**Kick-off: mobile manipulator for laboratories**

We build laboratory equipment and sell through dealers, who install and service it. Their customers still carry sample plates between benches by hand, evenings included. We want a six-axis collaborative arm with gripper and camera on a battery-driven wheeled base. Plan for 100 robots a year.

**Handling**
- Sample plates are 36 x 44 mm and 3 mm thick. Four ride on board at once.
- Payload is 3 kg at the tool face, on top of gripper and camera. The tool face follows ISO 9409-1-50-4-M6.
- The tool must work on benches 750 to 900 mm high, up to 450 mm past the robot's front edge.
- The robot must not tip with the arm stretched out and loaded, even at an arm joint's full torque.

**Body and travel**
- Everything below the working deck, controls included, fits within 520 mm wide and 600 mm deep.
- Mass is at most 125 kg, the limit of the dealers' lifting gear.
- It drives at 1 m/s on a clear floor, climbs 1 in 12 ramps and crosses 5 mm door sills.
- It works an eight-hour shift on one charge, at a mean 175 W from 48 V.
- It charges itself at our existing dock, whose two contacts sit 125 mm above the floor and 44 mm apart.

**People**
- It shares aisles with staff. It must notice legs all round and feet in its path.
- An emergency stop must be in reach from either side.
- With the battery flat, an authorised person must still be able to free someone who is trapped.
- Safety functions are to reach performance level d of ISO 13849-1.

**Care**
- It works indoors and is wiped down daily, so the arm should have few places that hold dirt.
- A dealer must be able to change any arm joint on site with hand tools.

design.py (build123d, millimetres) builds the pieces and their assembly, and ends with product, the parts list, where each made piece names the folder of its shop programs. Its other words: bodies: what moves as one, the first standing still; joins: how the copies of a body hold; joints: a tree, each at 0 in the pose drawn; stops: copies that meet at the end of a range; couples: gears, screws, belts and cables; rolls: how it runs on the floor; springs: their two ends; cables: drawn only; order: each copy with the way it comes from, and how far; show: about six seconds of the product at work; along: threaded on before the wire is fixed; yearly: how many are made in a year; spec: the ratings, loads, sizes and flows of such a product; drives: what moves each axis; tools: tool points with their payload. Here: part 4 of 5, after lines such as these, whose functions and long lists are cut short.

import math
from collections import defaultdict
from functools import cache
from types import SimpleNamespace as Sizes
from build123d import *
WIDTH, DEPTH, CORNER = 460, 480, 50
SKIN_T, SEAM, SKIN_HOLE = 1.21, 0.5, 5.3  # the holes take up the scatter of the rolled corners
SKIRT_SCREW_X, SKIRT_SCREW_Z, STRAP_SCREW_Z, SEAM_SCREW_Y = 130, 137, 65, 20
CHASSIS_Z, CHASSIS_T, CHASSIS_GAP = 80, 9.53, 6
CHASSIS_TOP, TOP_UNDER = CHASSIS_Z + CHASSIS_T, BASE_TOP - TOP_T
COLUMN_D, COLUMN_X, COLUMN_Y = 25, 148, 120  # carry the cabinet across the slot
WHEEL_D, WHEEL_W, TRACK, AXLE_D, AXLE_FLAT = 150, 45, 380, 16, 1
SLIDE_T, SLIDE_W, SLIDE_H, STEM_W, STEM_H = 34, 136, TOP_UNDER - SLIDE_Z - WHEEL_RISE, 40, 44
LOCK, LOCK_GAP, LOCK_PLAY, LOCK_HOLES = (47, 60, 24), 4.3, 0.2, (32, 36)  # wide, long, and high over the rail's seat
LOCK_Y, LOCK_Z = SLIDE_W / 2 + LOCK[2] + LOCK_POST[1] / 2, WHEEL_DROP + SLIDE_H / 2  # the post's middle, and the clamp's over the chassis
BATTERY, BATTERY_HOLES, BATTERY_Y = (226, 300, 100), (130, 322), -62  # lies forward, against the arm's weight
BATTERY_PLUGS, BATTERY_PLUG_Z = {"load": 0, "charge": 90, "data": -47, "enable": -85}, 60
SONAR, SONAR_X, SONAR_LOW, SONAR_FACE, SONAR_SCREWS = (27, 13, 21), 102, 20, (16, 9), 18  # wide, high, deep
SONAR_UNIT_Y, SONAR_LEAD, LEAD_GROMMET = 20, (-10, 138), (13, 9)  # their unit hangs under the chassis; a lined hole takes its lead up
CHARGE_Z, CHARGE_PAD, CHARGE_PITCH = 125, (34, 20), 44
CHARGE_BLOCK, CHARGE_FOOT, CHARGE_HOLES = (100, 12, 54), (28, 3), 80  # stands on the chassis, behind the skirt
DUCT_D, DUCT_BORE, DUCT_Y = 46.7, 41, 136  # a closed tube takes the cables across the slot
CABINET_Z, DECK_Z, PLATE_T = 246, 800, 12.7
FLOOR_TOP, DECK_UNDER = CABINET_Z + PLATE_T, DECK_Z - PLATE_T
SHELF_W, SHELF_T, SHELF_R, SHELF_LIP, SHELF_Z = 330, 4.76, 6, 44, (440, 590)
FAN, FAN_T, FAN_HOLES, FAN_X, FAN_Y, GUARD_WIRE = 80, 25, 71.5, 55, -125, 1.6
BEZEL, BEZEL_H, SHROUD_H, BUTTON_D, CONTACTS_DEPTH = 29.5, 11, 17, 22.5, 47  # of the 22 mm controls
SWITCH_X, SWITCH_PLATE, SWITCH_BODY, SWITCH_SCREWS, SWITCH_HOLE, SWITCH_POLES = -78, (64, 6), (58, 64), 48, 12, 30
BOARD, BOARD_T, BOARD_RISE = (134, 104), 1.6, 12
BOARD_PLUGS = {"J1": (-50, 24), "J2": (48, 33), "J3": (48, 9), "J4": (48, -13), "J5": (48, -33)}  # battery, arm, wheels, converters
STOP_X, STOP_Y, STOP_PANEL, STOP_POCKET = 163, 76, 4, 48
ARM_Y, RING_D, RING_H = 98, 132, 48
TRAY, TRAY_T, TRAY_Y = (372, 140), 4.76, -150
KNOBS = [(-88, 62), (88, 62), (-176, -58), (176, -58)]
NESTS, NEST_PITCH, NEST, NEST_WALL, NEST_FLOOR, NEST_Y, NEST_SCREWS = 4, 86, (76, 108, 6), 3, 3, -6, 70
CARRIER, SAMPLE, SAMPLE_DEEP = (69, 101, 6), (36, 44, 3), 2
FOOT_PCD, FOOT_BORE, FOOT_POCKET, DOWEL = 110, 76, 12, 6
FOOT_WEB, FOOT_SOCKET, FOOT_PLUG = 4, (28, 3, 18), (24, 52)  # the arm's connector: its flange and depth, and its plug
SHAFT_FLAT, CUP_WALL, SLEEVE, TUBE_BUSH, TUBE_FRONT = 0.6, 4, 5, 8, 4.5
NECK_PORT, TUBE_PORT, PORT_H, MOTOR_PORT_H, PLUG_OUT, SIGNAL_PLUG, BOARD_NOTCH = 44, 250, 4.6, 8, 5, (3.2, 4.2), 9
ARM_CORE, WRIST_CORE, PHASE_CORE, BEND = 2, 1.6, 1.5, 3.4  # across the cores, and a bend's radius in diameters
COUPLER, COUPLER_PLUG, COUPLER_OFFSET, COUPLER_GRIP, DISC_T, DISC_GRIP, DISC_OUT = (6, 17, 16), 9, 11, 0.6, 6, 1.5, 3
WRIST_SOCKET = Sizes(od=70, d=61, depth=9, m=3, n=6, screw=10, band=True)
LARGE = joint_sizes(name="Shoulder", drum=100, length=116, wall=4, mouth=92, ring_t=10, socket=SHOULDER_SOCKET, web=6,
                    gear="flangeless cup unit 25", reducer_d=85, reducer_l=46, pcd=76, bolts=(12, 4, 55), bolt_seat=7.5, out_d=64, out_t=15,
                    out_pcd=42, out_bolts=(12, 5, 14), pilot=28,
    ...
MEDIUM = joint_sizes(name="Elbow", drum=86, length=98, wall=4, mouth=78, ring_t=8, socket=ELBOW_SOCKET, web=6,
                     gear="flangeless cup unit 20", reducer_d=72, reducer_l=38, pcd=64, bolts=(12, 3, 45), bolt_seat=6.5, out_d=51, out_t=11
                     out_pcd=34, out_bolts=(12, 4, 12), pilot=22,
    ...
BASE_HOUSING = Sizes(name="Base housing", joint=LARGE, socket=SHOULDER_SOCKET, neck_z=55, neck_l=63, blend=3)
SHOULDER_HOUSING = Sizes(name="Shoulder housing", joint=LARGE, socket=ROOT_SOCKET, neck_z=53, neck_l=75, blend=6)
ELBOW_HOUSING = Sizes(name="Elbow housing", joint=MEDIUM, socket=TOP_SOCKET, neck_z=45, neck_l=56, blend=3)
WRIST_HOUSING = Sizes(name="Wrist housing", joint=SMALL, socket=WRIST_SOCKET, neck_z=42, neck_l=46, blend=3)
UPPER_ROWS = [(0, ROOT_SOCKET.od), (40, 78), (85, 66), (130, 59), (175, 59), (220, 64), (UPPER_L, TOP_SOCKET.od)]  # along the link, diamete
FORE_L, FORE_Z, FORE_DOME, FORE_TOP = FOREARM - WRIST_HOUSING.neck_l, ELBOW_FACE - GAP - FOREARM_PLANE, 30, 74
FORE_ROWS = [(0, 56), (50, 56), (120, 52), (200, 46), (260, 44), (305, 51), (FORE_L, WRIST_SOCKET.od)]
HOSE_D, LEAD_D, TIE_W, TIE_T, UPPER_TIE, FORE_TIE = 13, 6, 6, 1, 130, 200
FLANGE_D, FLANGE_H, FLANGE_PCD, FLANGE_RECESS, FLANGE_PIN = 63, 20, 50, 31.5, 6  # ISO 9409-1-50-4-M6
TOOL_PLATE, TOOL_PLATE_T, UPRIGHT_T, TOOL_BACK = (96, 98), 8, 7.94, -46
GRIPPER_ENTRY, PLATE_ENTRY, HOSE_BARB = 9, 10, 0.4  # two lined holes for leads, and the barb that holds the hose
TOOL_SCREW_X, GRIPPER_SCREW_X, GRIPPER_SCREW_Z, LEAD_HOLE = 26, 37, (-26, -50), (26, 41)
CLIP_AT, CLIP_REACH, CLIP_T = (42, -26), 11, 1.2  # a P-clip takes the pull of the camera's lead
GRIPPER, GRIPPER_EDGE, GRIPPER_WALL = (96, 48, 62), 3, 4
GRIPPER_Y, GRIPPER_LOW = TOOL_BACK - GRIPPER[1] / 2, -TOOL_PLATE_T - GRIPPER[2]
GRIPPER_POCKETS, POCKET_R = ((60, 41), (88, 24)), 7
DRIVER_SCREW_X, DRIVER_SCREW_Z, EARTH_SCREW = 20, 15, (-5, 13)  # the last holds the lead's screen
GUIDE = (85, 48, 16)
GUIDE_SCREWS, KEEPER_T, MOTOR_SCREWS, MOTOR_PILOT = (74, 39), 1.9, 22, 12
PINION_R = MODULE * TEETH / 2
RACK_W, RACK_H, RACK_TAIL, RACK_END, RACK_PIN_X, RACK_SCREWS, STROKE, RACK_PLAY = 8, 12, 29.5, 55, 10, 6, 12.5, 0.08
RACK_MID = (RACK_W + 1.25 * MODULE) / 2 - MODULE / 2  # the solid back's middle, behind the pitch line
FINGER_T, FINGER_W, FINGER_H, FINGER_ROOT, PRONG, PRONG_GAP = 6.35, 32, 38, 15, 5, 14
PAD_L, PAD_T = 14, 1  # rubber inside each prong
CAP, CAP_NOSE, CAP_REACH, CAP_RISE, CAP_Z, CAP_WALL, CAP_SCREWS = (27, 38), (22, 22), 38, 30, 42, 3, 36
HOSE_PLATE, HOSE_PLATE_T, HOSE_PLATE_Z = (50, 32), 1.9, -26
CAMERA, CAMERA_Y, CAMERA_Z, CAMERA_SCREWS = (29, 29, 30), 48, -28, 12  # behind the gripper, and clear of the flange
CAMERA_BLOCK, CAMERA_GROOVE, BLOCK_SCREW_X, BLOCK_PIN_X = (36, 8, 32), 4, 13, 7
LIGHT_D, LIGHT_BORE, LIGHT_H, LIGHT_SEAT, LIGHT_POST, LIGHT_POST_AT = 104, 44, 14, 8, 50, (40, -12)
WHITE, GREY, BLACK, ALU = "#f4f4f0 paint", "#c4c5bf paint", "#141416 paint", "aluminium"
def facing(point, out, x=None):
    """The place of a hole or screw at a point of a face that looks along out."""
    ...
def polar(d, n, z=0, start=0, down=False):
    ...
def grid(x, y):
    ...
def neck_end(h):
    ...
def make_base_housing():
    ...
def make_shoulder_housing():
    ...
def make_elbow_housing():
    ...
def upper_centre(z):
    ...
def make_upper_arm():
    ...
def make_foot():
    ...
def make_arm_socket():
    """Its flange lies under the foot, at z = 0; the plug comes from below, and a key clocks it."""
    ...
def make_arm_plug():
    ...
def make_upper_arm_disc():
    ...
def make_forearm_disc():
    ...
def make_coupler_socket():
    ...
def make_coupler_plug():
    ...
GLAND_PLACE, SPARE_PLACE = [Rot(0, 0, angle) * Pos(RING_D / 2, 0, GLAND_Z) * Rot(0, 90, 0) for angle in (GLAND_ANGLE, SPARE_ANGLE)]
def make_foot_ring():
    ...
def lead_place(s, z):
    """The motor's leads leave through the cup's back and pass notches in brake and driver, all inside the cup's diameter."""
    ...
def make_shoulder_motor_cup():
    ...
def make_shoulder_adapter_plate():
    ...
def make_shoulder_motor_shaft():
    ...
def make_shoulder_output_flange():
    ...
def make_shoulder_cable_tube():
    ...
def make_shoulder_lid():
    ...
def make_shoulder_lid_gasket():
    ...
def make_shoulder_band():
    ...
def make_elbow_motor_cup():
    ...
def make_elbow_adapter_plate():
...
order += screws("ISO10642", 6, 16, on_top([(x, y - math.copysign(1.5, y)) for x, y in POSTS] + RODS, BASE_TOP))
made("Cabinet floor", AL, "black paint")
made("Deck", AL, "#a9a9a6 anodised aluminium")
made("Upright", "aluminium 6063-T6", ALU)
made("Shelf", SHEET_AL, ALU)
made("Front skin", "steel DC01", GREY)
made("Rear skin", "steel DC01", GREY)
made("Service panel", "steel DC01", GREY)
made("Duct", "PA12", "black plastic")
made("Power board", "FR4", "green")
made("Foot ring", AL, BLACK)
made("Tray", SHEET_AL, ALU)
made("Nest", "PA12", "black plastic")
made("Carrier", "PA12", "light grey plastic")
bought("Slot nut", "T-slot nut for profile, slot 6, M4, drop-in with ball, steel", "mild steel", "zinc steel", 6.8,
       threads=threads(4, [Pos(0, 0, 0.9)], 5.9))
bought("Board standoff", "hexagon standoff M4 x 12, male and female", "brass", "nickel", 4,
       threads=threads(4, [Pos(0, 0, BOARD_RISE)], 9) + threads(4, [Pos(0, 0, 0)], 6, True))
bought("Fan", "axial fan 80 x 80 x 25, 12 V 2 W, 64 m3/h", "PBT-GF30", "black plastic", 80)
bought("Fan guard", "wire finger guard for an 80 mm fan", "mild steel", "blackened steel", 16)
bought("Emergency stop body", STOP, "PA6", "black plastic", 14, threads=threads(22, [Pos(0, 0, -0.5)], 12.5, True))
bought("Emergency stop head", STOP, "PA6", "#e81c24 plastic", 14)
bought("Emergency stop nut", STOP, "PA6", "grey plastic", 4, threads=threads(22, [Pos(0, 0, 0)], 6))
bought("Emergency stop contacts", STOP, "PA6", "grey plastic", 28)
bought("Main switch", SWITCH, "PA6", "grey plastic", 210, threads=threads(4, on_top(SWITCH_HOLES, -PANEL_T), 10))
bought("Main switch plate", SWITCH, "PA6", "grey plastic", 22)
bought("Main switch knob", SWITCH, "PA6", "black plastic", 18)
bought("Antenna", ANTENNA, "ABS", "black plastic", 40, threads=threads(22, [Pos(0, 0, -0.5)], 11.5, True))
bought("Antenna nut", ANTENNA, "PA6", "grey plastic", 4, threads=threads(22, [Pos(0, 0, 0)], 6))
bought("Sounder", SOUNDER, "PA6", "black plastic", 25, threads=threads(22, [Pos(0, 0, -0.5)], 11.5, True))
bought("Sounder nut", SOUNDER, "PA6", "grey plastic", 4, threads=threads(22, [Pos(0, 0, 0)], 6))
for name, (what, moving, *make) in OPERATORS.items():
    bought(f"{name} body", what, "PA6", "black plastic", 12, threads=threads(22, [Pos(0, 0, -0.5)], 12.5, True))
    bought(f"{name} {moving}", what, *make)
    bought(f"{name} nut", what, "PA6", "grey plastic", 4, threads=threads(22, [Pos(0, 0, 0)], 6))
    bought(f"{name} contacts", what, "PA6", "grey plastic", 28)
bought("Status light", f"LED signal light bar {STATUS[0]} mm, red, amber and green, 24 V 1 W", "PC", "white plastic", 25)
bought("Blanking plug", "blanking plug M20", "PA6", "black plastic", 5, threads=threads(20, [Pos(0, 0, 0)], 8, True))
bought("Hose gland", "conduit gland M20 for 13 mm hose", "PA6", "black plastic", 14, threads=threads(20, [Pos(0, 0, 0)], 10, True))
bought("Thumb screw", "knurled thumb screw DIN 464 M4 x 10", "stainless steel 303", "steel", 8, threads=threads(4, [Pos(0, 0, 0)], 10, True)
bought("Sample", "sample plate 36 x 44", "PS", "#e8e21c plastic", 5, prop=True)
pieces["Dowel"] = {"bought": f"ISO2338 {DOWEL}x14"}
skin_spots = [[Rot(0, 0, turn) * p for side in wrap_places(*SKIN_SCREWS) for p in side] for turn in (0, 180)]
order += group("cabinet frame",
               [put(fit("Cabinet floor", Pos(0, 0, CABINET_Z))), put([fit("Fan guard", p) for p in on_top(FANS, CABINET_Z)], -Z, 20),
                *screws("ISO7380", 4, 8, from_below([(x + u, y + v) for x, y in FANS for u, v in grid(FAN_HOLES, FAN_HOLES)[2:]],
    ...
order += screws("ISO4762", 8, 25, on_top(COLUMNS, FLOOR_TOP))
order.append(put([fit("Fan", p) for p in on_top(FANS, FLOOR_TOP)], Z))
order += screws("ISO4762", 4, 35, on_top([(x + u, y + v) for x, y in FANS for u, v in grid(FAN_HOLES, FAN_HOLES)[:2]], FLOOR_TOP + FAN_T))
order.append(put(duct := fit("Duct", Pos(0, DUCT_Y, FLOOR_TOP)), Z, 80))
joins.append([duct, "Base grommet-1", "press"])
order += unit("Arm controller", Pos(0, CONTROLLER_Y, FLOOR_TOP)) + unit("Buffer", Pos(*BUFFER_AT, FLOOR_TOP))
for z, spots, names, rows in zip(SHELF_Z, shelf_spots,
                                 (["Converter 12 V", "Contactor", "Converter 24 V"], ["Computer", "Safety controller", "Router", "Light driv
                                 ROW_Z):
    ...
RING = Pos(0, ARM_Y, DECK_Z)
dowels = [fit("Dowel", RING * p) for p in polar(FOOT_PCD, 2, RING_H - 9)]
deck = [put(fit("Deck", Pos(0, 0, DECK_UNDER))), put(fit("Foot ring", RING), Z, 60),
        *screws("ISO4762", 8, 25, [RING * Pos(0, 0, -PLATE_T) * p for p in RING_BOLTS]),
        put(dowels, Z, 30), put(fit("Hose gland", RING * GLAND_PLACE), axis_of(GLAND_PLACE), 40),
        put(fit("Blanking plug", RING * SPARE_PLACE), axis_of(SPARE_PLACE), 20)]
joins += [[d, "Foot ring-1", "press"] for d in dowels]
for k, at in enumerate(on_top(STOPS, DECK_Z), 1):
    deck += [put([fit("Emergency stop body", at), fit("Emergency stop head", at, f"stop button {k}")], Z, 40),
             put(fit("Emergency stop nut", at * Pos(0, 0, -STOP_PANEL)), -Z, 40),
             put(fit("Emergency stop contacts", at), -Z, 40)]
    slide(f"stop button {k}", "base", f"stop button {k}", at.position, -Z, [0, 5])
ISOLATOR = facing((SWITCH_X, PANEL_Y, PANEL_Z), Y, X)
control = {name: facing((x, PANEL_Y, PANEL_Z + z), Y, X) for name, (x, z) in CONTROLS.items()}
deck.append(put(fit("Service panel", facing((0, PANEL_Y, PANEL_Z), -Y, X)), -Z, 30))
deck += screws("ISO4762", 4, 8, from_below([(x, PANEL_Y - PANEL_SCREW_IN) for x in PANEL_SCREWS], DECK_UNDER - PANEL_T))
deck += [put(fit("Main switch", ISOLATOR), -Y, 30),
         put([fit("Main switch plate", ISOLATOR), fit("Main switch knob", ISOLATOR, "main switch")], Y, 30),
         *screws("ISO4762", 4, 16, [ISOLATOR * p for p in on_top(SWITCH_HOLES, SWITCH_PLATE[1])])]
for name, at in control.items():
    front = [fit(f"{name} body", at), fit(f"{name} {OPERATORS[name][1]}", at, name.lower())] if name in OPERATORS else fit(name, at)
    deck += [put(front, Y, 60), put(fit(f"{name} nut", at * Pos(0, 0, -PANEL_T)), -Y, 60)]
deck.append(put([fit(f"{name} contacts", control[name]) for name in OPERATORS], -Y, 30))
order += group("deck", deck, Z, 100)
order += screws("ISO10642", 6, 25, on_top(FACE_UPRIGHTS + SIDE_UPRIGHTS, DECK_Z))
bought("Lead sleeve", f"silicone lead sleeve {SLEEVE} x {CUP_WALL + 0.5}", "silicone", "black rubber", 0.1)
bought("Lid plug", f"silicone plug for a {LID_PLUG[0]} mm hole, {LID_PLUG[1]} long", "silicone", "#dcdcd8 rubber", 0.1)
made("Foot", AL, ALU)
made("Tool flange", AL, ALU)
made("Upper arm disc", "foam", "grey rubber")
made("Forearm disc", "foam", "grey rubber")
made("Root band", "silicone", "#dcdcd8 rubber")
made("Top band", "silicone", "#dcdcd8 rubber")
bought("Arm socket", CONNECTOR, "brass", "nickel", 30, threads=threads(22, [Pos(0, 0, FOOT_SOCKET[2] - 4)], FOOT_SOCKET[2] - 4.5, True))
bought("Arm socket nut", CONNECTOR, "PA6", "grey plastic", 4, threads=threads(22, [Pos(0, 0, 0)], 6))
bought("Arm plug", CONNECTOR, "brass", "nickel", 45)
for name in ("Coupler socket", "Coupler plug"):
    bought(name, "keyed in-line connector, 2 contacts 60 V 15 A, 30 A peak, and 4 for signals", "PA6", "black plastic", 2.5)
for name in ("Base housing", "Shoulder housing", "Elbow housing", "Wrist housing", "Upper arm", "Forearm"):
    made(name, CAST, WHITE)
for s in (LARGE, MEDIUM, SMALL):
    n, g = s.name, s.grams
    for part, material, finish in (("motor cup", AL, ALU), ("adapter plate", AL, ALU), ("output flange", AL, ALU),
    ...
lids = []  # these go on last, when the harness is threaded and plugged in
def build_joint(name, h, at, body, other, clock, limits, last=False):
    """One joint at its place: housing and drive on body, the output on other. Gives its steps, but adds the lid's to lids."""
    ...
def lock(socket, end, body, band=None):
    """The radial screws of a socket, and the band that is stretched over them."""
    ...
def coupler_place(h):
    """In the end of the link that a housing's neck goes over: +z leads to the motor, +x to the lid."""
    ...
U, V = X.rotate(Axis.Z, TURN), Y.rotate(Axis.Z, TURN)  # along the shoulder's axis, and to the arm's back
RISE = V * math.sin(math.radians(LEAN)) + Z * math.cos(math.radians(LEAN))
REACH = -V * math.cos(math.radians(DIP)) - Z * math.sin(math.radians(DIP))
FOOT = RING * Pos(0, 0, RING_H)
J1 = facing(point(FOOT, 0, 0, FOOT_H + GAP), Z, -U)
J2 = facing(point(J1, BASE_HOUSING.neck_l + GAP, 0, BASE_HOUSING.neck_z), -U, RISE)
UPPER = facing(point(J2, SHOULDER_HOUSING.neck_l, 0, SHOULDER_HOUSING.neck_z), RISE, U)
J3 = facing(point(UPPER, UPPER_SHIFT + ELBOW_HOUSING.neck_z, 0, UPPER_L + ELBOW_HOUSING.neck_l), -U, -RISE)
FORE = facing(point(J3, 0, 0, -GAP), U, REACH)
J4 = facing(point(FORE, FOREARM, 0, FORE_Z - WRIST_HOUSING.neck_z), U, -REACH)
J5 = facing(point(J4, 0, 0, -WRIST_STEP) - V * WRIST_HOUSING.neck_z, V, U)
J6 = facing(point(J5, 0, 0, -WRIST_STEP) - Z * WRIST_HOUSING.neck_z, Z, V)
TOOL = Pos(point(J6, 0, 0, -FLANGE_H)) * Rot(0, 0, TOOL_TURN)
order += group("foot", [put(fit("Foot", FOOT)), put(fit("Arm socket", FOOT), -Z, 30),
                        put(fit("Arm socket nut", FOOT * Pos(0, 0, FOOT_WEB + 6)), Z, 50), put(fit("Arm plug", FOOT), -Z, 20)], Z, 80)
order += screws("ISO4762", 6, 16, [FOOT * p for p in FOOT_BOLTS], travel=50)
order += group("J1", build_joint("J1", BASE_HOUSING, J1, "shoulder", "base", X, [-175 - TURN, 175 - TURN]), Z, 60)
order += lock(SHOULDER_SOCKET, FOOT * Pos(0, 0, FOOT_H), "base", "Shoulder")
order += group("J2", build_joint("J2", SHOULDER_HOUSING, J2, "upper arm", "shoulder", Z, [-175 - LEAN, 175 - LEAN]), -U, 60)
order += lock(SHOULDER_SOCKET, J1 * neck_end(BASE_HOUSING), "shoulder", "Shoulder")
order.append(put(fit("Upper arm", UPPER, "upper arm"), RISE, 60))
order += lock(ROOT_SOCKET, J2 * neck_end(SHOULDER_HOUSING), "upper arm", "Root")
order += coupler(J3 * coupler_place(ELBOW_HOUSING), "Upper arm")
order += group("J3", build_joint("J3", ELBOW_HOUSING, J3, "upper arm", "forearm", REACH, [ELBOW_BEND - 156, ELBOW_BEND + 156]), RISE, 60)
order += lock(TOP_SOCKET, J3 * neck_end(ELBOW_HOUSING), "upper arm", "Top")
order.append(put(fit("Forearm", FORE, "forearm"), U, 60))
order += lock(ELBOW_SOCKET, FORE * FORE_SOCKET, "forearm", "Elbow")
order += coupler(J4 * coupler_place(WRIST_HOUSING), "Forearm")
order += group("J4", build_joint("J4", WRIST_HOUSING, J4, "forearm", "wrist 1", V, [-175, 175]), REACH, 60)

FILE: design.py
order += lock(WRIST_SOCKET, J4 * neck_end(WRIST_HOUSING), "forearm", "Wrist")
order += group("J5", build_joint("J5", WRIST_HOUSING, J5, "wrist 1", "wrist 2", Z, [-175, 175]), -U, 60)
order += lock(WRIST_SOCKET, J5 * neck_end(WRIST_HOUSING), "wrist 1", "Wrist")
order += group("J6", build_joint("J6", WRIST_HOUSING, J6, "wrist 2", "tool", Plane(TOOL).x_dir, [-275, 75], last=True), -V, 60)
order += lock(WRIST_SOCKET, J6 * neck_end(WRIST_HOUSING), "wrist 2", "Wrist")
order += lids

# ---- Tool
for name, material, finish in (("Tool plate", AL, ALU), ("Tool upright", AL, BLACK), ("Hose plate", SHEET_AL, ALU), ("Camera block", AL, BLACK),
                               ("Gripper housing", AL, "#b4b4aa anodised aluminium"),
                               ("Cable cap", "PA12", "black plastic"), ("Rack guide", AL, "#77776f anodised aluminium"),
                               ("Keeper plate", "stainless steel 304", "steel"),
                               ("Pinion", "steel C45", "steel"), ("Jaw rack", "steel C45", "steel"), ("Finger", AL, ALU),
                               ("Finger pad", "rubber NBR", "grey rubber")):
    made(name, material, finish)
GEAR_MOTOR = "brushless planetary gear motor 28 mm with encoder and power-off brake, 24 V, 70 rpm, 1.4 N m"
LIGHT, GIGE = "LED ring light 104 mm, 24 V 8 W", "industrial camera 29 x 29, GigE with PoE, 3 W, with 8 mm C-mount lens and angled RJ45 plug"
bought("Gripper motor", GEAR_MOTOR, "steel", "steel", 180, threads=threads(2.5, polar(MOTOR_SCREWS, 2, down=True), 5.5))
bought("Gripper motor shaft", GEAR_MOTOR, "steel", "steel", 6)
bought("Gripper driver", "brushless servo driver 24 V 2 A, RS-485, with brake output", "FR4", "green", 12,
       threads=threads(3, on_top([(-DRIVER_SCREW_X, 0), (DRIVER_SCREW_X, 0)], 0), 4.6))
bought("Camera", GIGE, "aluminium", "black paint", 110,
       threads=threads(3, [facing((0, CAMERA[1] / 2, y - CAMERA_Z), (0, 1, 0)) for _, y in CAMERA_HOLES], 7))
bought("Camera plug", GIGE, "PVC", "black plastic", 8)
bought("Lead clip", f"nylon P-clip {LEAD_D} mm, 10 wide, M4, black", "PA6", "black plastic", 0.7, flexible=True)
bought("Ring light", LIGHT, "aluminium", "#101c18 paint", 150)
bought("Ring light diffuser", LIGHT, "acrylic", "#b9c8cc plastic", 22)
bought("Light post", f"round spacer for M4, {LIGHT_POST} long", "aluminium", ALU, 5)
pieces["Stop pin"], pieces["Block dowel"] = {"bought": "ISO2338 3x10"}, {"bought": "ISO2338 3x12"}

UPRIGHT = TOOL * facing((0, TOOL_BACK + UPRIGHT_T, 0), (0, -1, 0), (1, 0, 0))
GRIP = TOOL * Pos(0, GRIPPER_Y, GRIPPER_LOW)
LIGHT_PLACE = TOOL * Pos(0, CAMERA_Y, -TOOL_PLATE_T - LIGHT_POST)
FRONT_WAY, SIDE_WAY, RACK_Z = axis_of(UPRIGHT), Plane(TOOL).x_dir, RACK_PLAY / 2 - GUIDE[2]
motor, pinion = [fit("Gripper motor", GRIP, "tool"), fit("Gripper motor shaft", GRIP, "pinion")], fit("Pinion",
    GRIP * Pos(0, 0, 0.5 - GUIDE[2]), "pinion")
guide = [put(fit("Rack guide", GRIP, "tool")), put(motor, Z, 40),
         *screws("ISO4762", 2.5, 8, [GRIP * p for p in polar(MOTOR_SCREWS, 2, RACK_H + RACK_PLAY - GUIDE[2], down=True)], "tool",
                 25), put(pinion, -Z, 25)]
joins.append([pinion, motor[1], "glue"])
hinge("gripper", "tool", "pinion", GRIP.position, Z, [-(swing := round(math.degrees(STROKE / PINION_R), 2)), swing])
# 50 mm/s and 83 N a jaw, which the brake keeps without power; the pads then hold 100 N. While the jaws travel the driver allows 120 N in all.
drives.append({"joint": "gripper", "by": motor, "rated": 1.4, "peak": 2.5, "speed": 400, "brake": True})
for side, turn in (("right", 0), ("left", 180)):
    at, jaw = GRIP * Rot(0, 0, turn), f"{side} jaw"
    rack_at, finger_at = at * Pos(0, -PINION_R, RACK_Z), at * facing((RACK_END, 0, RACK_Z + RACK_H), (1, 0, 0), (0, 1, 0))
    rack, stop_pin = fit("Jaw rack", rack_at, jaw), fit("Stop pin", rack_at * Pos(RACK_PIN_X, -RACK_MID, -KEEPER_T), jaw)
    finger = fit("Finger", finger_at, jaw)
    pads = [fit("Finger pad", finger_at * Pos(i * (PRONG_GAP + PRONG) / 2, PAD_L / 2 - FINGER_H, -PAD_T), jaw) for i in (-1, 1)]
    guide += group(jaw, [put(rack), put(stop_pin, -Z, 20), put(finger, axis_of(finger_at), 20), put(pads, -axis_of(finger_at), 10),
                         *screws("ISO4762", 2.5, 12, [finger_at * p for p in on_top(FINGER_HOLES, FINGER_T)], jaw)], -Z, 40)
    joins += [[stop_pin, rack, "press"], *[[pad, finger, "glue"] for pad in pads]]
    slide(jaw, "tool", jaw, rack_at.position, axis_of(finger_at), [-STROKE, STROKE])
    couples.append({"follows": jaw, "drive": "gripper", "ratio": math.radians(PINION_R), "between": [rack, pinion]})
    stops += [{"joint": jaw, "at": end, "between": [stop_pin, "Keeper plate-1"]} for end in (-STROKE, STROKE)]
cap_at = GRIP * facing((-GRIPPER[0] / 2, 0, CAP_Z), (-1, 0, 0), (0, 1, 0))
gripper = [put(fit("Gripper housing", GRIP, "tool")), line("Gripper grommet", GRIPPER_ENTRY, 5, cap_at, "Gripper housing-1", "tool"),
           put(fit("Gripper driver", GRIP * facing((0, -GRIPPER_POCKETS[0][1] / 2, DRIVER_SCREW_Z), (0, -1, 0), (1, 0, 0)), "tool"), -Z, 70),
           *screws("ISO7380", 3, 8, [GRIP * p for p in DRIVER_PLACES], "tool"), *screws("ISO7380", 4, 8, [GRIP * EARTH_PLACE], "tool"),
           *group("gripper drive", guide, -Z, 80),
           put(fit("Keeper plate", GRIP * Pos(0, 0, -GUIDE[2] - KEEPER_T), "tool"), -Z, 40),
           *screws("ISO4762", 3, 25, [GRIP * p for p in from_below(grid(*GUIDE_SCREWS), -GUIDE[2] - KEEPER_T)], "tool"),
           put(fit("Cable cap", cap_at, "tool"), -SIDE_WAY, 40), *screws("ISO4762", 3, 10, [GRIP * p * Pos(0, 0, 4) for p in CAP_PLACES], "tool", 35)]
head = [put(fit("Tool upright", UPRIGHT, "tool")),
        put(fit("Hose plate", UPRIGHT * Pos(0, 0, -HOSE_PLATE_T), "tool"), -FRONT_WAY, 30),
        *screws("ISO7380", 3, 8, [UPRIGHT * p for p in from_below(HOSE_PLATE_SCREWS, -HOSE_PLATE_T)], "tool"),
        *group("gripper", gripper, FRONT_WAY, 60), *screws("ISO4762", 4, 14, [UPRIGHT * p for p in from_below(GRIPPER_SCREWS, 0)], "tool")]
plate, tool_pin = fit("Tool plate", TOOL, "tool"), fit("Dowel", TOOL * Pos(0, FLANGE_PCD / 2, -TOOL_PLATE_T), "tool")
block = fit("Camera block", TOOL * Pos(0, BLOCK_Y, -TOOL_PLATE_T) * Rot(0, 0, 180), "tool")
block_pins = [fit("Block dowel", TOOL * p, "tool") for p in on_top(BLOCK_PINS, -TOOL_PLATE_T - 7)]
joins += [[tool_pin, plate, "press"], *[[p, block, "press"] for p in block_pins]]
CAMERA_PLUG = TOOL * Pos(0, CAMERA_Y, CAMERA_Z + CAMERA[2] / 2)

# Gripper and camera are set on the bench and go on as one, so the camera keeps its calibration; only the light follows.
tool = [put(plate), put(tool_pin, Z, 25), line("Tool grommet", PLATE_ENTRY, 9, TOOL * Pos(LEAD_HOLE), plate, "tool"),
        *group("camera block", [put(block), put(block_pins, Z, 20)], -Z, 20),
        *screws("ISO10642", 3, 16, [TOOL * p for p in on_top(BLOCK_SCREWS, 0)], "tool"),
        put(fit("Camera", TOOL * Pos(0, CAMERA_Y, CAMERA_Z) * Rot(0, 0, 180), "tool"), -Z, 70),
        *screws("ISO4762", 3, 12, [TOOL * facing((x, BLOCK_Y - CAMERA_BLOCK[1] / 2, z), (0, -1, 0)) for x, z in CAMERA_HOLES], "tool"),
        put(fit("Camera plug", CAMERA_PLUG, "tool"), Z, 40), *group("tool head", head, -Z, 60),
        *screws("ISO4762", 4, 16, [TOOL * Pos(x, UPRIGHT_Y, 0) for x in (-TOOL_SCREW_X, TOOL_SCREW_X)], "tool"),
        put(fit("Lead clip", TOOL * Pos(CLIP_AT) * Rot(0, 0, 180), "tool"), Z, 20),
        *screws("ISO7380", 4, 8, [TOOL * Pos(*CLIP_SCREW, 2 * CLIP_T)], "tool")]
order += group("tool", tool, -Z, 40)
order += screws("ISO10642", 6, 16, [TOOL * p for p in polar(FLANGE_PCD, 4, -TOOL_PLATE_T, 45, down=True)], "tool", 80)
order.append(put([fit("Light post", LIGHT_PLACE * p, "tool") for p in on_top(LIGHT_HOLES, 0)], -Z, 70))
order.append(put(light := [fit("Ring light", LIGHT_PLACE, "tool"), fit("Ring light diffuser", LIGHT_PLACE, "tool")], -Z, 60))
order += screws("ISO4762", 4, 65, [LIGHT_PLACE * p for p in from_below(LIGHT_HOLES, -LIGHT_SEAT)], "tool", locked=False)
joins.append([*light, "glue"])  # the light is sold with its diffuser bonded in

UPPER_TIE_D, FORE_TIE_D = dict(UPPER_ROWS)[UPPER_TIE] + 0.6, dict(FORE_ROWS)[FORE_TIE] + 0.3
UPPER_STRAP = UPPER * Pos(upper_centre(UPPER_TIE), 0, UPPER_TIE) * Rot(0, 0, 155)
FORE_STRAP = FORE * Pos(FORE_TIE, 0, FORE_Z) * facing((0, 0, 0), (1, 0, 0), (0, 0, 1)) * Rot(0, 0, -50)
for name, at, link, body in (("Upper arm strap", UPPER_STRAP, "Upper arm-1", "upper arm"), ("Forearm strap", FORE_STRAP, "Forearm-1", "forearm")):
    bought(name, "hook-and-loop cable strap with eye, 6 mm", "fabric", "white fabric", 3)
    order.append({"put": [tie := fit(name, at, body)], "in_place": "tied"})
    joins.append([tie, link, "tie"])

# ---- Tray, skirts and skins
TRAY_PLACE = Pos(0, TRAY_Y, DECK_Z)
nests = [TRAY_PLACE * Pos(x, NEST_Y, TRAY_T) for x in NEST_X]
order += [put(fit("Tray", TRAY_PLACE), Z, 40), put([fit("Thumb screw", TRAY_PLACE * p) for p in on_top(KNOBS, TRAY_T)], Z, 30),
          put([fit("Nest", p) for p in nests], Z, 30)]
order += screws("ISO10642", 3, 6, [p * q for p in nests for q in on_top(NEST_HOLES, NEST_FLOOR)])
order += [put([fit("Carrier", p * Pos(0, 0, NEST_FLOOR)) for p in nests], Z, 30),
          put([fit("Sample", p * Pos(0, 0, NEST_FLOOR + CARRIER[2] - SAMPLE_DEEP)) for p in nests], Z, 30)]
joins += [[f"{a}-{k}", f"{b}-{k}", "rests"] for k in range(1, NESTS + 1) for a, b in (("Carrier", "Nest"), ("Sample", "Carrier"))]
BACK = Rot(0, 0, 180)
straps = [facing((i * (WIDTH / 2 - SKIN_T), 0, (SKIRT_SCREW_Z + STRAP_SCREW_Z) / 2), (-i, 0, 0), (0, 1, 0)) for i in (-1, 1)]
skirt_faces, *skirt_sides = wrap_places(*SKIRT_SCREWS)
order += group("front skirt", [put(fit("Front skirt", Pos())), *[put(fit("Skirt strap", p), axis_of(p), 30) for p in straps],
                               *screws("ISO7380", 4, 8, sum(skirt_sides, []))], -Y, 300)
order += screws("ISO7380", 4, 8, skirt_faces)
order += [put(fit("Rear skirt", BACK), Y, 300), *screws("ISO7380", 4, 8, [BACK * p for p in skirt_faces + sum(skirt_sides, [])])]
order += [put(fit("Front skin", Pos()), -Y, 300), *screws("ISO7380", 4, 8, skin_spots[0])]
order += [put(fit("Rear skin", BACK), Y, 300), *screws("ISO7380", 4, 8, skin_spots[1])]

# ---------------------------------------------------------------- Cables
# 48 V, 40 A: battery, with its own 40 A fuse > main switch, 63 A > power board, which fuses four branches; 6 mm2.
#   The switch's first auxiliary contact enables the battery, which then precharges the board: the poles make and break without current.
#   48 V, fuse 15 A, 20 A for a moment: contactor > arm controller > the six servo drivers in a chain, with CAN; each drives its motor and
#       brake and reads its two encoders. 1.5 mm2 up to the elbow, whose driver fuses the wrist's 0.75 mm2 at 7.5 A.
#   48 V, fuse 20 A, 15 A peak: contactor > wheel driver > both hub motors, with their encoders and brakes; 2.5 mm2.
#   24 V, 8 A: converter > computer, light driver, buffer, safety controller > scanners, ultrasonic unit, suspension locks, status lights,
#       sounder, the reset button's lamp, and by a relay > hose > the gripper's driver.
#       The buffer feeds the logic of arm controller, servo drivers and wheel driver, so no stop costs a position. The main switch's second
#       auxiliary contact turns these outputs off; with the battery flat they drop after 60 s. The buffer stays charged for the brakes.
#   12 V, 8 A: converter > fans, router; router > hose > camera, with power over Ethernet. The computer talks to the gripper by RS-485.
# The battery tells the computer its charge, current and temperature by CAN: the robot docks at 20 %, and knows that it is charging.
# Both stop buttons lie in series on two channels of the safety controller; each scanner and the ultrasonic unit have two more. It has
# two-channel lines to arm controller and wheel driver, and takes the wheels' safe speed to choose the fields. A field calls a halt under power.
# A stop button calls the same halt, and then drops both circuits of the contactor and the gripper's relay: all nine brakes close, and stay
# closed until the reset button is pressed, or they are lifted by key.
# The status lights show running, halted and waiting for reset; they flash, and the sounder sounds, for 2 s before wheels or arm start.
# Brake release: buffer > key switch > release button > wheel driver, or > axis selector > arm controller. It takes the key and the sunk button,
# held, and frees the wheels or one joint; it feeds the drivers itself, so it works with the battery flat or switched off. The key's two
# break contacts make the safety controller drop the contactor. The drivers short their motors, so the arm sinks slowly.
# The charging contacts go to the battery's own charge socket, and are dead until a charger feeds them.
# All supply cores are ETFE. In the cabinet they are tied to the shelves' edges; ties are left off, and one run is drawn as one cable
cables = []


def cable(d, finish, *corners, body="base"):
    """Straight runs between corners, with bends of more than three diameters. A corner may name its body first."""
    owners, spots = [], []
    for c in corners:
        body, c = c if isinstance(c, tuple) and isinstance(c[0], str) else (body, c)
        owners.append(body), spots.append(Vector(c))
    ways = [(b - a).normalized() for a, b in zip(spots, spots[1:])]
    through = [(owners[0], spots[0], ways[0])]
    for owner, p, a, b in zip(owners[1:], spots[1:], ways, ways[1:]):
        cut = BEND * d * math.tan(math.radians(a.get_angle(b)) / 2)
        for q, way in ((p - a * cut, a), (p + b * cut, b))[:1 + (cut > 0.3)]:
            through += [(owner, q, way)] * ((q - through[-1][1]).dot(way) > 0.5)
    through = through[:-1] if (spots[-1] - through[-1][1]).dot(ways[-1]) < 0.5 else through
    cables.append({"d": d, "finish": finish, "through": [[o, xyz(p), xyz(w)] for o, p, w in (*through, (owners[-1], spots[-1], ways[-1]))]})


def hose(d, *points):
    """A free curve through (body, point) or (body, point, direction)."""
    spots = [Vector(p[1]) for p in points]
    legs = [(b - a).normalized() for a, b in zip(spots, spots[1:])]
    ways = [p[2] if len(p) > 2 else a + b for p, a, b in zip(points, legs[:1] + legs, legs + legs[-1:])]
    cables.append({"d": d, "finish": "black rubber", "through": [[p[0], xyz(q), xyz(w.normalized())] for p, q, w in zip(points, spots, ways)]})


def over(p, z):
    return Vector(p.X, p.Y, z)


RUNS = ((SHELF_Z[0], 385), (SHELF_Z[1], 535), (DECK_Z, 695))  # under each shelf and the deck, the lowest height at which cables run


def patch(d, finish, a, b):
    """Between two sockets, or two ways that lead from them; from one level to another by a lane beside the shelves."""
    ways, layer = [list(way) if isinstance(way, list) else [way] for way in (a, b)], len(cables)
    lows = [next(low for top, low in RUNS if way[-1].Z < top) for way in ways]
    for way, low in zip(ways, lows):
        way += [over(way[-1], low + 6 * (layer % 7))] * (way[-1].Z < low)
    p, q = ways[0][-1], ways[1][-1]
    lane = Vector(math.copysign(SHELF_W / 2 + 12 + 8 * (layer % 3), p.X + q.X), (p.Y + q.Y) / 2)
    cable(d, finish, *ways[0], *[over(lane, p.Z), over(lane, q.Z)] * (lows[0] != lows[1]), *ways[1][::-1])


def by_duct(k, *way, z=None):
    """From a terminal in the base, and from the height z up the duct, in its place k: eight lie round five thin ones."""
    way, place = [*map(Vector, way)], Vector(0, DUCT_Y) + [*polar(26, 8), *polar(9, 5)][k].position
    return [*way, over(place, z or way[-1].Z), over(place, FLOOR_TOP + 10)]


def by_driver(plug, k):
    start = sockets["Wheel driver"][plug]
    return by_duct(k, start, start - Y * 26, z=TOP_UNDER - 20)


def by_panel(at, depth, x=0, y=0):
    return [point(at, x, y, -depth), point(at, x, y, -depth - 45)]


RED, DARK, SIGNAL, SAFE = "red rubber", "black rubber", "grey rubber", "yellow rubber"
terminal = {name: point(BOARD_PLACE, x, y, BOARD_T + 6) for name, (x, y) in BOARD_PLUGS.items()}
battery = {name: Vector(x, BATTERY_Y + BATTERY[1] / 2 + 12, CHASSIS_TOP + BATTERY_PLUG_Z) for name, x in BATTERY_PLUGS.items()}
contactor, safety, arm, buffer = (sockets[name] for name in ("Contactor", "Safety controller", "Arm controller", "Buffer"))
rail_24, rail_12, computer, router = (sockets[name] for name in ("Converter 24 V", "Converter 12 V", "Computer", "Router"))
reset, key, selector, release = (control[name] for name in ("Push button", "Key switch", "Axis selector", "Release button"))
pole = lambda i: by_panel(ISOLATOR, SWITCH_BODY[1], i * SWITCH_POLES / 2, 12)
auxiliary = lambda i: by_panel(ISOLATOR, SWITCH_BODY[1], i * 10, -18)
contact = lambda at, i, j: by_panel(at, CONTACTS_DEPTH, 5 * i, 12 * j)
by_battery = lambda plug, k: by_duct(k, battery[plug], battery[plug] + Y * 18, z=TOP_UNDER - 30)
pad = point(CONTACTS, CHARGE_BLOCK[0] / 2, -CHARGE_BLOCK[1] / 2, CHARGE_Z - CHASSIS_TOP)

patch(7, RED, by_duct(2, battery["load"]), pole(-1))
patch(7, RED, pole(1), terminal["J1"])
cable(4, RED, pad, pad + X * 55, battery["charge"] + Y * 40, battery["charge"])
patch(5, RED, terminal["J2"], contactor["arm in"])
patch(6, RED, terminal["J3"], contactor["wheels in"])
patch(4, RED, terminal["J4"], rail_24["in"])
patch(4, RED, terminal["J5"], rail_12["in"])
patch(5, RED, contactor["arm"], arm["power"])
patch(6, RED, contactor["wheels"], by_driver("power", 6))
for a, b in ((rail_24["computer"], computer["in"]), (rail_24["safety"], safety["in"]), (rail_24["light"], sockets["Light driver"]["in"]),
             (rail_24["buffer"], buffer["in"]), (buffer["arm"], arm["logic"]), (buffer["wheels"], by_driver("logic", 3)),
             (by_battery("enable", 10), auxiliary(-1)), (buffer["enable"], auxiliary(1)), (buffer["release"], contact(key, -1, 1)),
             (contact(selector, -1, 1), arm["release"]), (contact(release, 1, 1), by_driver("release", 1)), (rail_12["router"], router["in"]),
             (router["antenna"], by_panel(control["Antenna"], 12)), (safety["sounder"], by_panel(control["Sounder"], CONTACTS_DEPTH)),
             *[(safety[f"light {k}"], point(p, 0, 0, CABINET_Z)) for k, p in enumerate(STATUS_LEADS, 1)]):
    patch(3, DARK, a, b)
cable(3, DARK, *contact(key, 1, -1), *contact(release, 1, -1)[::-1])
cable(3, DARK, *contact(release, -1, 1), *contact(selector, 1, 1)[::-1])
for a, b in ((computer["network"], router["computer"]), (router["arm"], arm["network"]), (computer["wheels"], by_driver("bus", 0)),
             (computer["battery"], by_battery("data", 11)),
             (safety["network"], router["safety"])):  # the last brings the scans, for finding the way
    patch(4, SIGNAL, a, b)
(left, _), (right, _), stop_z = *STOPS, DECK_Z - 47
stop_way = lambda x, y: [Vector(x, STOP_Y + y, z) for z in (stop_z, stop_z - 25)]
for a, b in ((stop_way(left, -12), stop_way(right, -12)), (stop_way(right, 12), safety["stops"]), (contact(reset, 1, -1), safety["reset"]),
             (contact(key, -1, -1), safety["key"]), (safety["zones"], arm["zones"]),
             (safety["contactor"], contactor["coil"]), (safety["arm"], arm["safety"]), (safety["wheels"], by_driver("safety", 5))):
    patch(4, SAFE, a, b)
LANE, SCAN_Z = BATTERY[0] / 2 + 4, TOP_UNDER - 22  # in the base, cables run beside the battery
(x0, y0), (x1, y1) = SCANNERS
patch(3.5, SAFE, by_duct(4, (x0 + 28, y0, SCAN_Z), (-LANE - 5, y0, SCAN_Z), (-LANE - 5, DUCT_Y, SCAN_Z)), safety["front scanner"])
patch(3.5, SAFE, by_duct(7, (x1 - 28, y1, SCAN_Z), (LANE, y1, SCAN_Z)), safety["rear scanner"])
sonar = sockets["Ultrasonic unit"]
patch(3.5, SAFE, by_duct(9, sonar["safety"], sonar["safety"] + Y * 35, (*SONAR_LEAD, sonar["safety"].Z), (*SONAR_LEAD, CHASSIS_TOP + 35),
                         z=TOP_UNDER - 30), safety["ultrasonic"])
for name, at in SONARS.items():  # from the sensor's top, along the chassis' underside
    start, end = point(at, 0, SONAR[1] / 2, -SONAR[2] / 2), sonar[name]
    high, x, turn = CHASSIS_Z - 8, math.copysign(SONAR_X - 23, start.X), end + Y * (45 if start.Y > 0 else 20)
    cable(3, SAFE, start, over(start, high), (x, start.Y, high), (x, turn.Y, high), turn, end)
for i, side, k in ((1, "right", 8), (-1, "left", 12)):
    start = point(SIDES[side], COLUMN_X - SLIDE_T / 2 - 4, LOCK_Y - LOCK[2] / 2, CHASSIS_TOP + LOCK_Z + LOCK[1] / 2)
    patch(3, SAFE, by_duct(k, start, over(start, TOP_UNDER - 8), (start.X, DUCT_Y, TOP_UNDER - 8)), safety[f"{side} lock"])
    start = sockets["Wheel driver"][side]
    cable(5, DARK, start, start - Y * 28, (i * LANE, start.Y - 28, start.Z), (i * LANE, 60, 150), (i * LANE, 0, 150),
          (f"{side} suspension", (i * LANE, 0, WHEEL_D / 2)), (i * (TRACK / 2 - 20), 0, WHEEL_D / 2))
for (x, y), i in zip(FANS, (-1, 1)):
    for finish, k in ((RED, i), (DARK, 3 * i)):
        patch(1.6, finish, rail_12["fans"] + X * 2 * k, Vector(x + k, y - FAN / 2 + 1, FLOOR_TOP + FAN_T))

# Supply and bus pass from driver to driver through the cable tubes, as loose fine-stranded cores, which bear the twist that a jacket
# would not. Every lead is finished and tested before it goes in: its three slim plugs pass a tube one after the other, and are tied down
# to the board. The arm unplugs under its foot, and each long link at its coupler.
# The thin cores for CAN, 24 V and the brake release are drawn as one
CORES = (RED, DARK, SIGNAL)
chain = [(J1, BASE_HOUSING, "shoulder"), (J2, SHOULDER_HOUSING, "upper arm"), (J3, ELBOW_HOUSING, "upper arm"), (J4, WRIST_HOUSING, "forearm"),
         (J5, WRIST_HOUSING, "wrist 1"), (J6, WRIST_HOUSING, "wrist 2")]


def by_tube(at, h, body, d, k):
    """From the driver in a loop over the encoder ring, and down the tube."""
    s, aside = h.joint, 1.1 * d * (k - 1)
    mouth, out = port(s, "tube") * Pos(s.lane * (1 - k), 0), (BEND + 0.1 + 0.7 * (2 - k)) * d
    core = point(Rot(0, 0, TUBE_PORT), aside, 0, s.ring_top + 3)
    way = [mouth.position, point(mouth, 0, 0, out), core + axis_of(mouth) * (s.port_l / 2 + out), core, over(core, TUBE_FRONT)]
    return [(body, point(at, *p)) for p in way]


def from_driver(s, d, k):
    """Straight out of the neck's socket, to where the core turns down beside the motor."""
    mouth = port(s, "neck") * Pos(s.lane * (1 - k), 0)
    reach = math.sqrt((s.cup / 2 + d) ** 2 - (s.port_r + s.lane * (1 - k)) ** 2)
    return [mouth.position, point(mouth, 0, 0, reach - s.port_l / 2)]


def by_neck(at, h, body, d, k):
    """From the driver along the motor, and out through the neck."""
    s, y = h.joint, 1.1 * d * (1 - k)
    start, edge = from_driver(s, d, k)
    way = [start, edge, over(edge, s.brake_front + 2), (s.cup / 2 + d, y, s.ring_rear + 12), (s.drum / 2 - 1, y, s.ring_rear + 4),
           (h.neck_l - s.web, y, h.neck_z + 1)]
    return [(body, point(at, *p)) for p in way]


def at_coupler(h, k, z):
    return point(coupler_place(h), COUPLER_OFFSET, 5 * (1 - k), z)


def by_coupler(at, h, body, d, k):
    """From the driver along the motor, to the plug in the neck."""
    start, edge = from_driver(h.joint, d, k)
    lane = h.neck_l - DISC_OUT - h.joint.cup / 2 - d
    way = [start, edge, over(edge, h.joint.brake_rear - 2), at_coupler(h, k, lane), at_coupler(h, k, COUPLER_PLUG)]
    return [(body, point(at, *p)) for p in way]


def to_coupler(at, h, k):
    return [point(at, *at_coupler(h, k, -COUPLER[2] - z)) for z in (15, 0)]


patch(7, DARK, arm["arm"], [point(FOOT, 0, 0, -FOOT_SOCKET[1] - FOOT_PLUG[1] - z) for z in (0, 50)])
for k, finish in enumerate(CORES):
    thick, thin = [[(*link, d, k) for link in chain] for d in (ARM_CORE, WRIST_CORE)]
    beside, (*_, (_, foot)) = 1.1 * ARM_CORE * (1 - k), by_tube(*thick[0])
    cable(ARM_CORE, finish, over(foot, DECK_Z + RING_H + FOOT_SOCKET[2]), *by_tube(*thick[0])[::-1])
    cable(ARM_CORE, finish, *by_neck(*thick[0]), *by_tube(*thick[1])[::-1])
    cable(ARM_CORE, finish, *by_neck(*thick[1]), *[point(UPPER, upper_centre(z), beside, z) for z, _ in UPPER_ROWS[1:-2]],
          *to_coupler(J3, ELBOW_HOUSING, k))
    cable(ARM_CORE, finish, *by_coupler(*thick[2]))
    cable(WRIST_CORE, finish, *by_tube(*thin[2]), ("forearm", point(FORE, 0, beside, FORE_Z)), point(FORE, FORE_L - 90, beside, FORE_Z),
          *to_coupler(J4, WRIST_HOUSING, k))
    cable(WRIST_CORE, finish, *by_coupler(*thin[3]))
    cable(WRIST_CORE, finish, *by_tube(*thin[3]), *by_neck(*thin[4])[::-1])
    cable(WRIST_CORE, finish, *by_tube(*thin[4]), *by_neck(*thin[5])[::-1])
for at, h, body in chain:  # the motor's three leads and the brake's pair end in one plug
    s = h.joint
    leads = [(PHASE_CORE, RED, (lead_place(s, s.stack_rear + s.winding) * p).position, (0.55 * s.lane * i, 0))
             for p, i in zip(polar(1.2 * PHASE_CORE, 3, start=-20), (1, 0, -1))]
    for d, finish, start, pin_at in (*leads, (1, DARK, point(lead_place(s, s.brake_front + 3), 1, 0.25 - SLEEVE / 2, 0), (0, PORT_H - 1))):
        mouth = port(s, "motor") * Pos(pin_at)
        way = [start, over(start, s.brake_rear - 2), point(mouth, 0, 0, BEND * PHASE_CORE + 1), mouth.position]
        cable(d, finish, *[point(at, *p) for p in way], body=body)


def by_arm(u, v, z):
    return Vector(0, ARM_Y, z) + U * u + V * v


def eye(place, d):
    return point(place, d / 2 + TIE_T + HOSE_D / 2 + 0.5, 0, 0)


# The tool's leads rise through the foot ring and run outside the arm in the hose.
GLAND = RING * GLAND_PLACE
for (d, finish, start), core in zip(((4, SIGNAL, router["camera"]), (3, DARK, sockets["Light driver"]["light"]), (3, DARK, safety["gripper"]),
                                     (3, SIGNAL, computer["gripper"])), polar(5, 4)):
    inner = point(GLAND * core, 0, 0, -RING_D / 2 + FOOT_PLUG[0])
    patch(d, finish, start, [point(GLAND * core, 0, 0, 10), inner, over(inner, DECK_UNDER - 35)])
nose = cap_at * Pos(0, 1 - CAP_RISE, CAP_REACH)
OVER_WRIST, clip_at = by_arm(-108, -258, 1293), TOOL * Pos(*CLIP_AT, CLIP_Z)
hose(HOSE_D, ("base", point(GLAND, 0, 0, 10), axis_of(GLAND)), ("base", point(GLAND, 0, 0, 28), axis_of(GLAND)), ("base", by_arm(128, 72, 846)),
     ("shoulder", by_arm(72, 132, 900)), ("shoulder", by_arm(-20, 115, 950)),
     ("upper arm", by_arm(-120, 88, 955)), ("upper arm", by_arm(-176, 62, 1000)), ("upper arm", by_arm(-166, 70, 1068)),
     ("upper arm", eye(UPPER_STRAP, UPPER_TIE_D), RISE),
     ("upper arm", by_arm(-126, 152, 1172)), ("upper arm", by_arm(-108, 206, 1214)), ("forearm", by_arm(-62, 214, 1232)),
     ("forearm", by_arm(-20, 160, 1236)), ("forearm", by_arm(14, 80, 1236)),
     ("forearm", eye(FORE_STRAP, FORE_TIE_D), REACH), ("forearm", by_arm(36, -100, 1262)), ("forearm", by_arm(14, -180, 1294)),
     ("wrist 1", by_arm(-45, -235, 1300)), ("wrist 1", OVER_WRIST),
     ("wrist 2", point(TOOL, -104, 27, 50)), ("wrist 2", point(TOOL, -157, -11, 9)), ("tool", point(TOOL, -143, -53, -7)),
     ("tool", point(nose, 0, 0, 6), SIDE_WAY), ("tool", point(nose, 0, 0, -1), SIDE_WAY))
# The leads of camera and light leave the hose over the wrist by a Y-piece, which is left off
hose(LEAD_D, ("wrist 1", OVER_WRIST - Z * 2), ("wrist 1", by_arm(-140, -282, 1262)), ("wrist 2", by_arm(-140, -330, 1232)),
     ("wrist 2", by_arm(-100, -362, 1224)), ("wrist 2", point(TOOL, 30, -74, 36)),
     ("tool", point(TOOL, 50, -58, 19)), ("tool", point(clip_at, 0, -5, 0), -FRONT_WAY), ("tool", point(clip_at, 0, 5, 0), -FRONT_WAY))
cable(5, DARK, point(clip_at, 0, 5, 0), point(TOOL, CLIP_AT[0], CAMERA_Y, CLIP_Z), point(TOOL, 15, CAMERA_Y, CLIP_Z), body="tool")
cable(3, DARK, point(clip_at, 0, 5, 0), point(TOOL, CLIP_AT[0] + 2, 12, 13), point(TOOL, *LEAD_HOLE, 13),
      point(TOOL, *LEAD_HOLE, -TOOL_PLATE_T - LIGHT_POST), body="tool")
cable(3, DARK, point(nose, 0, 0, -1), point(nose, 0, 0, -7), point(cap_at, 0, 0, 4), point(GRIP, -30, 0, CAP_Z),
      point(GRIP, -19, -16, CAP_Z - 4), body="tool")
cable(2, DARK, point(GRIP, 19, -16, 42), point(GRIP, 24, -4, 44), point(GRIP, 13, 0, 46), body="tool")

OVER_NEST = {"J1": 45.9, "J2": -14.6, "J3": -18.2, "J4": -32.8, "J6": -134.9}
IN_NEST = {"J2": -32.4, "J3": -23, "J4": -55.4}
OVER_BENCH = {"J1": 71, "J2": -52, "J3": 24, "J4": -28, "J5": 25, "J6": 20}


def copies(name, piece):
    return [place * piece for place in places[name]]


if __name__ == "__main__":
    assembly = Compound(children=[
        *copies("Chassis plate", make_chassis_plate()),  # Chassis plate
        *copies("Castor wheel", make_castor_wheel()),  # Castor wheel
        *copies("Castor plate", make_castor_plate()),  # Castor plate
        *copies("Castor fork", make_castor_fork()),  # Castor fork
        *copies("Wheel slide", make_wheel_slide()),  # Wheel slide
        *copies("Hub motor stator", make_hub_stator()),  # Hub motor stator
        *copies("Hub motor wheel", make_hub_wheel()),  # Hub motor wheel
        *copies("Slide bush", make_slide_bush()),  # Slide bush
        *copies("Wheel spring", make_wheel_spring()),  # Wheel spring
        *copies("Guide rod", make_guide_rod()),  # Guide rod
        *copies("Lock rail", make_lock_rail()),  # Lock rail
        *copies("Lock post", make_lock_post()),  # Lock post
        *copies("Suspension lock", make_suspension_lock()),  # Suspension lock
        *copies("Ultrasonic unit", cased_unit(UNITS["Ultrasonic unit"])),  # Ultrasonic unit

        *copies("Lead grommet", grommet(*LEAD_GROMMET)),  # Lead grommet
        *copies("Sensor bracket", make_sensor_bracket()),  # Sensor bracket
        *copies("Ultrasonic sensor", make_ultrasonic_sensor()),  # Ultrasonic sensor
        *copies("Base post", make_base_post()),  # Base post
        *copies("Column", make_column()),  # Column
        *copies("Battery", make_battery()),  # Battery
        *copies("Charging contacts", make_charging_contacts()),  # Charging contacts
        *copies("Wheel driver", cased_unit(UNITS["Wheel driver"])),  # Wheel driver
        *copies("Base top plate", make_base_top_plate()),  # Base top plate
        *copies("Base grommet", grommet(*grommets["Base grommet"])),  # Base grommet
        *copies("Laser scanner", make_scanner()),  # Laser scanner
        *copies("Cabinet floor", make_cabinet_floor()),  # Cabinet floor
        *copies("Fan guard", make_fan_guard()),  # Fan guard
        *copies("Status light", make_status_light()),  # Status light
        *copies("Upright", make_upright()),  # Upright
        *copies("Fan", make_fan()),  # Fan
        *copies("Duct", make_duct()),  # Duct
        *copies("Arm controller", cased_unit(UNITS["Arm controller"])),  # Arm controller
        *copies("Buffer", cased_unit(UNITS["Buffer"])),  # Buffer
        *copies("Slot nut", make_slot_nut()),  # Slot nut
        *copies("Shelf", make_shelf()),  # Shelf
        *copies("Converter 12 V", cased_unit(UNITS["Converter 12 V"])),  # Converter 12 V
        *copies("Contactor", cased_unit(UNITS["Contactor"])),  # Contactor
        *copies("Converter 24 V", cased_unit(UNITS["Converter 24 V"])),  # Converter 24 V
        *copies("Board standoff", standoff(BOARD_RISE)),  # Board standoff
        *copies("Power board", make_power_board()),  # Power board
        *copies("Computer", cased_unit(UNITS["Computer"])),  # Computer
        *copies("Safety controller", cased_unit(UNITS["Safety controller"])),  # Safety controller
        *copies("Router", cased_unit(UNITS["Router"])),  # Router
        *copies("Light driver", cased_unit(UNITS["Light driver"])),  # Light driver
        *copies("Dowel", pin(DOWEL, 14)),  # Dowel
        *copies("Deck", make_deck()),  # Deck
        *copies("Foot ring", make_foot_ring()),  # Foot ring
        *copies("Hose gland", make_hose_gland()),  # Hose gland
        *copies("Blanking plug", make_blanking_plug()),  # Blanking plug
        *copies("Emergency stop body", make_stop_body()),  # Emergency stop body
        *copies("Emergency stop head", make_stop_head()),  # Emergency stop head
        *copies("Emergency stop nut", make_panel_nut()),  # Emergency stop nut
        *copies("Emergency stop contacts", make_stop_contacts()),  # Emergency stop contacts
        *copies("Service panel", make_service_panel()),  # Service panel
        *copies("Main switch", make_main_switch()),  # Main switch
        *copies("Main switch plate", make_main_switch_plate()),  # Main switch plate
        *copies("Main switch knob", make_main_switch_knob()),  # Main switch knob
        *copies("Antenna", make_antenna()),  # Antenna
        *copies("Antenna nut", make_panel_nut()),  # Antenna nut
        *copies("Sounder", make_sounder()),  # Sounder
        *copies("Sounder nut", make_panel_nut()),  # Sounder nut
        *copies("Push button body", control_body(BEZEL_H)),  # Push button body
        *copies("Push button cap", make_button_cap()),  # Push button cap
        *copies("Push button nut", make_panel_nut()),  # Push button nut
        *copies("Push button contacts", make_stop_contacts()),  # Push button contacts
        *copies("Key switch body", control_body(BEZEL_H)),  # Key switch body
        *copies("Key switch lock", make_key_lock()),  # Key switch lock
        *copies("Key switch nut", make_panel_nut()),  # Key switch nut
        *copies("Key switch contacts", make_stop_contacts()),  # Key switch contacts
        *copies("Axis selector body", control_body(BEZEL_H)),  # Axis selector body
        *copies("Axis selector knob", make_selector_knob()),  # Axis selector knob
        *copies("Axis selector nut", make_panel_nut()),  # Axis selector nut
        *copies("Axis selector contacts", make_stop_contacts()),  # Axis selector contacts
        *copies("Release button body", control_body(SHROUD_H)),  # Release button body
        *copies("Release button cap", make_button_cap()),  # Release button cap
        *copies("Release button nut", make_panel_nut()),  # Release button nut
        *copies("Release button contacts", make_stop_contacts()),  # Release button contacts
        *copies("Foot", make_foot()),  # Foot
        *copies("Arm socket", make_arm_socket()),  # Arm socket
        *copies("Arm socket nut", make_panel_nut()),  # Arm socket nut
        *copies("Arm plug", make_arm_plug()),  # Arm plug
        *copies("Base housing", make_base_housing()),  # Base housing
        *copies("Lead sleeve", make_lead_sleeve()),  # Lead sleeve
        *copies("Shoulder motor cup", make_shoulder_motor_cup()),  # Shoulder motor cup
        *copies("Shoulder adapter plate", make_shoulder_adapter_plate()),  # Shoulder adapter plate
        *copies("Shoulder motor stator", stator(LARGE)),  # Shoulder motor stator
        *copies("Shoulder shaft seal", shaft_seal(LARGE)),  # Shoulder shaft seal
        *copies("Shoulder reducer circular spline", circular_spline(LARGE)),  # Shoulder reducer circular spline
        *copies("Shoulder brake body", brake_body(LARGE)),  # Shoulder brake body
        *copies("Shoulder servo driver", joint_driver(LARGE)),  # Shoulder servo driver
        *copies("Shoulder motor shaft", make_shoulder_motor_shaft()),  # Shoulder motor shaft
        *copies("Shoulder motor rotor", rotor(LARGE)),  # Shoulder motor rotor
        *copies("Shoulder reducer wave generator", wave_generator(LARGE)),  # Shoulder reducer wave generator
        *copies("Shoulder brake disc", brake_disc(LARGE)),  # Shoulder brake disc
        *copies("Shoulder motor encoder ring", motor_encoder(LARGE)),  # Shoulder motor encoder ring
        *copies("Shoulder tube bush", tube_bush(LARGE)),  # Shoulder tube bush
        *copies("Shoulder circlip", circlip(LARGE)),  # Shoulder circlip
        *copies("Shoulder output flange", make_shoulder_output_flange()),  # Shoulder output flange
        *copies("Shoulder reducer flexspline", flexspline(LARGE)),  # Shoulder reducer flexspline
        *copies("Shoulder cable tube", make_shoulder_cable_tube()),  # Shoulder cable tube
        *copies("Shoulder output encoder ring", output_encoder(LARGE)),  # Shoulder output encoder ring
        *copies("Shoulder bearing inner ring", bearing_ring(LARGE, False)),  # Shoulder bearing inner ring
        *copies("Shoulder bearing outer ring", bearing_ring(LARGE, True)),  # Shoulder bearing outer ring
        *copies("Shoulder grommet", grommet(*grommets["Shoulder grommet"])),  # Shoulder grommet
        *copies("Shoulder lid gasket", make_shoulder_lid_gasket()),  # Shoulder lid gasket
        *copies("Shoulder lid", make_shoulder_lid()),  # Shoulder lid
        *copies("Shoulder band", make_shoulder_band()),  # Shoulder band
        *copies("Shoulder housing", make_shoulder_housing()),  # Shoulder housing
        *copies("Upper arm", make_upper_arm()),  # Upper arm
        *copies("Upper arm disc", make_upper_arm_disc()),  # Upper arm disc
        *copies("Forearm disc", make_forearm_disc()),  # Forearm disc
        *copies("Coupler socket", make_coupler_socket()),  # Coupler socket
        *copies("Coupler plug", make_coupler_plug()),  # Coupler plug
        *copies("Elbow housing", make_elbow_housing()),  # Elbow housing
        *copies("Elbow motor cup", make_elbow_motor_cup()),  # Elbow motor cup
        *copies("Elbow adapter plate", make_elbow_adapter_plate()),  # Elbow adapter plate
        *copies("Elbow motor stator", stator(MEDIUM)),  # Elbow motor stator
        *copies("Elbow shaft seal", shaft_seal(MEDIUM)),  # Elbow shaft seal
        *copies("Elbow reducer circular spline", circular_spline(MEDIUM)),  # Elbow reducer circular spline
        *copies("Elbow brake body", brake_body(MEDIUM)),  # Elbow brake body
        *copies("Elbow servo driver", joint_driver(MEDIUM)),  # Elbow servo driver
        *copies("Elbow motor shaft", make_elbow_motor_shaft()),  # Elbow motor shaft
        *copies("Elbow motor rotor", rotor(MEDIUM)),  # Elbow motor rotor
        *copies("Elbow reducer wave generator", wave_generator(MEDIUM)),  # Elbow reducer wave generator
        *copies("Elbow brake disc", brake_disc(MEDIUM)),  # Elbow brake disc
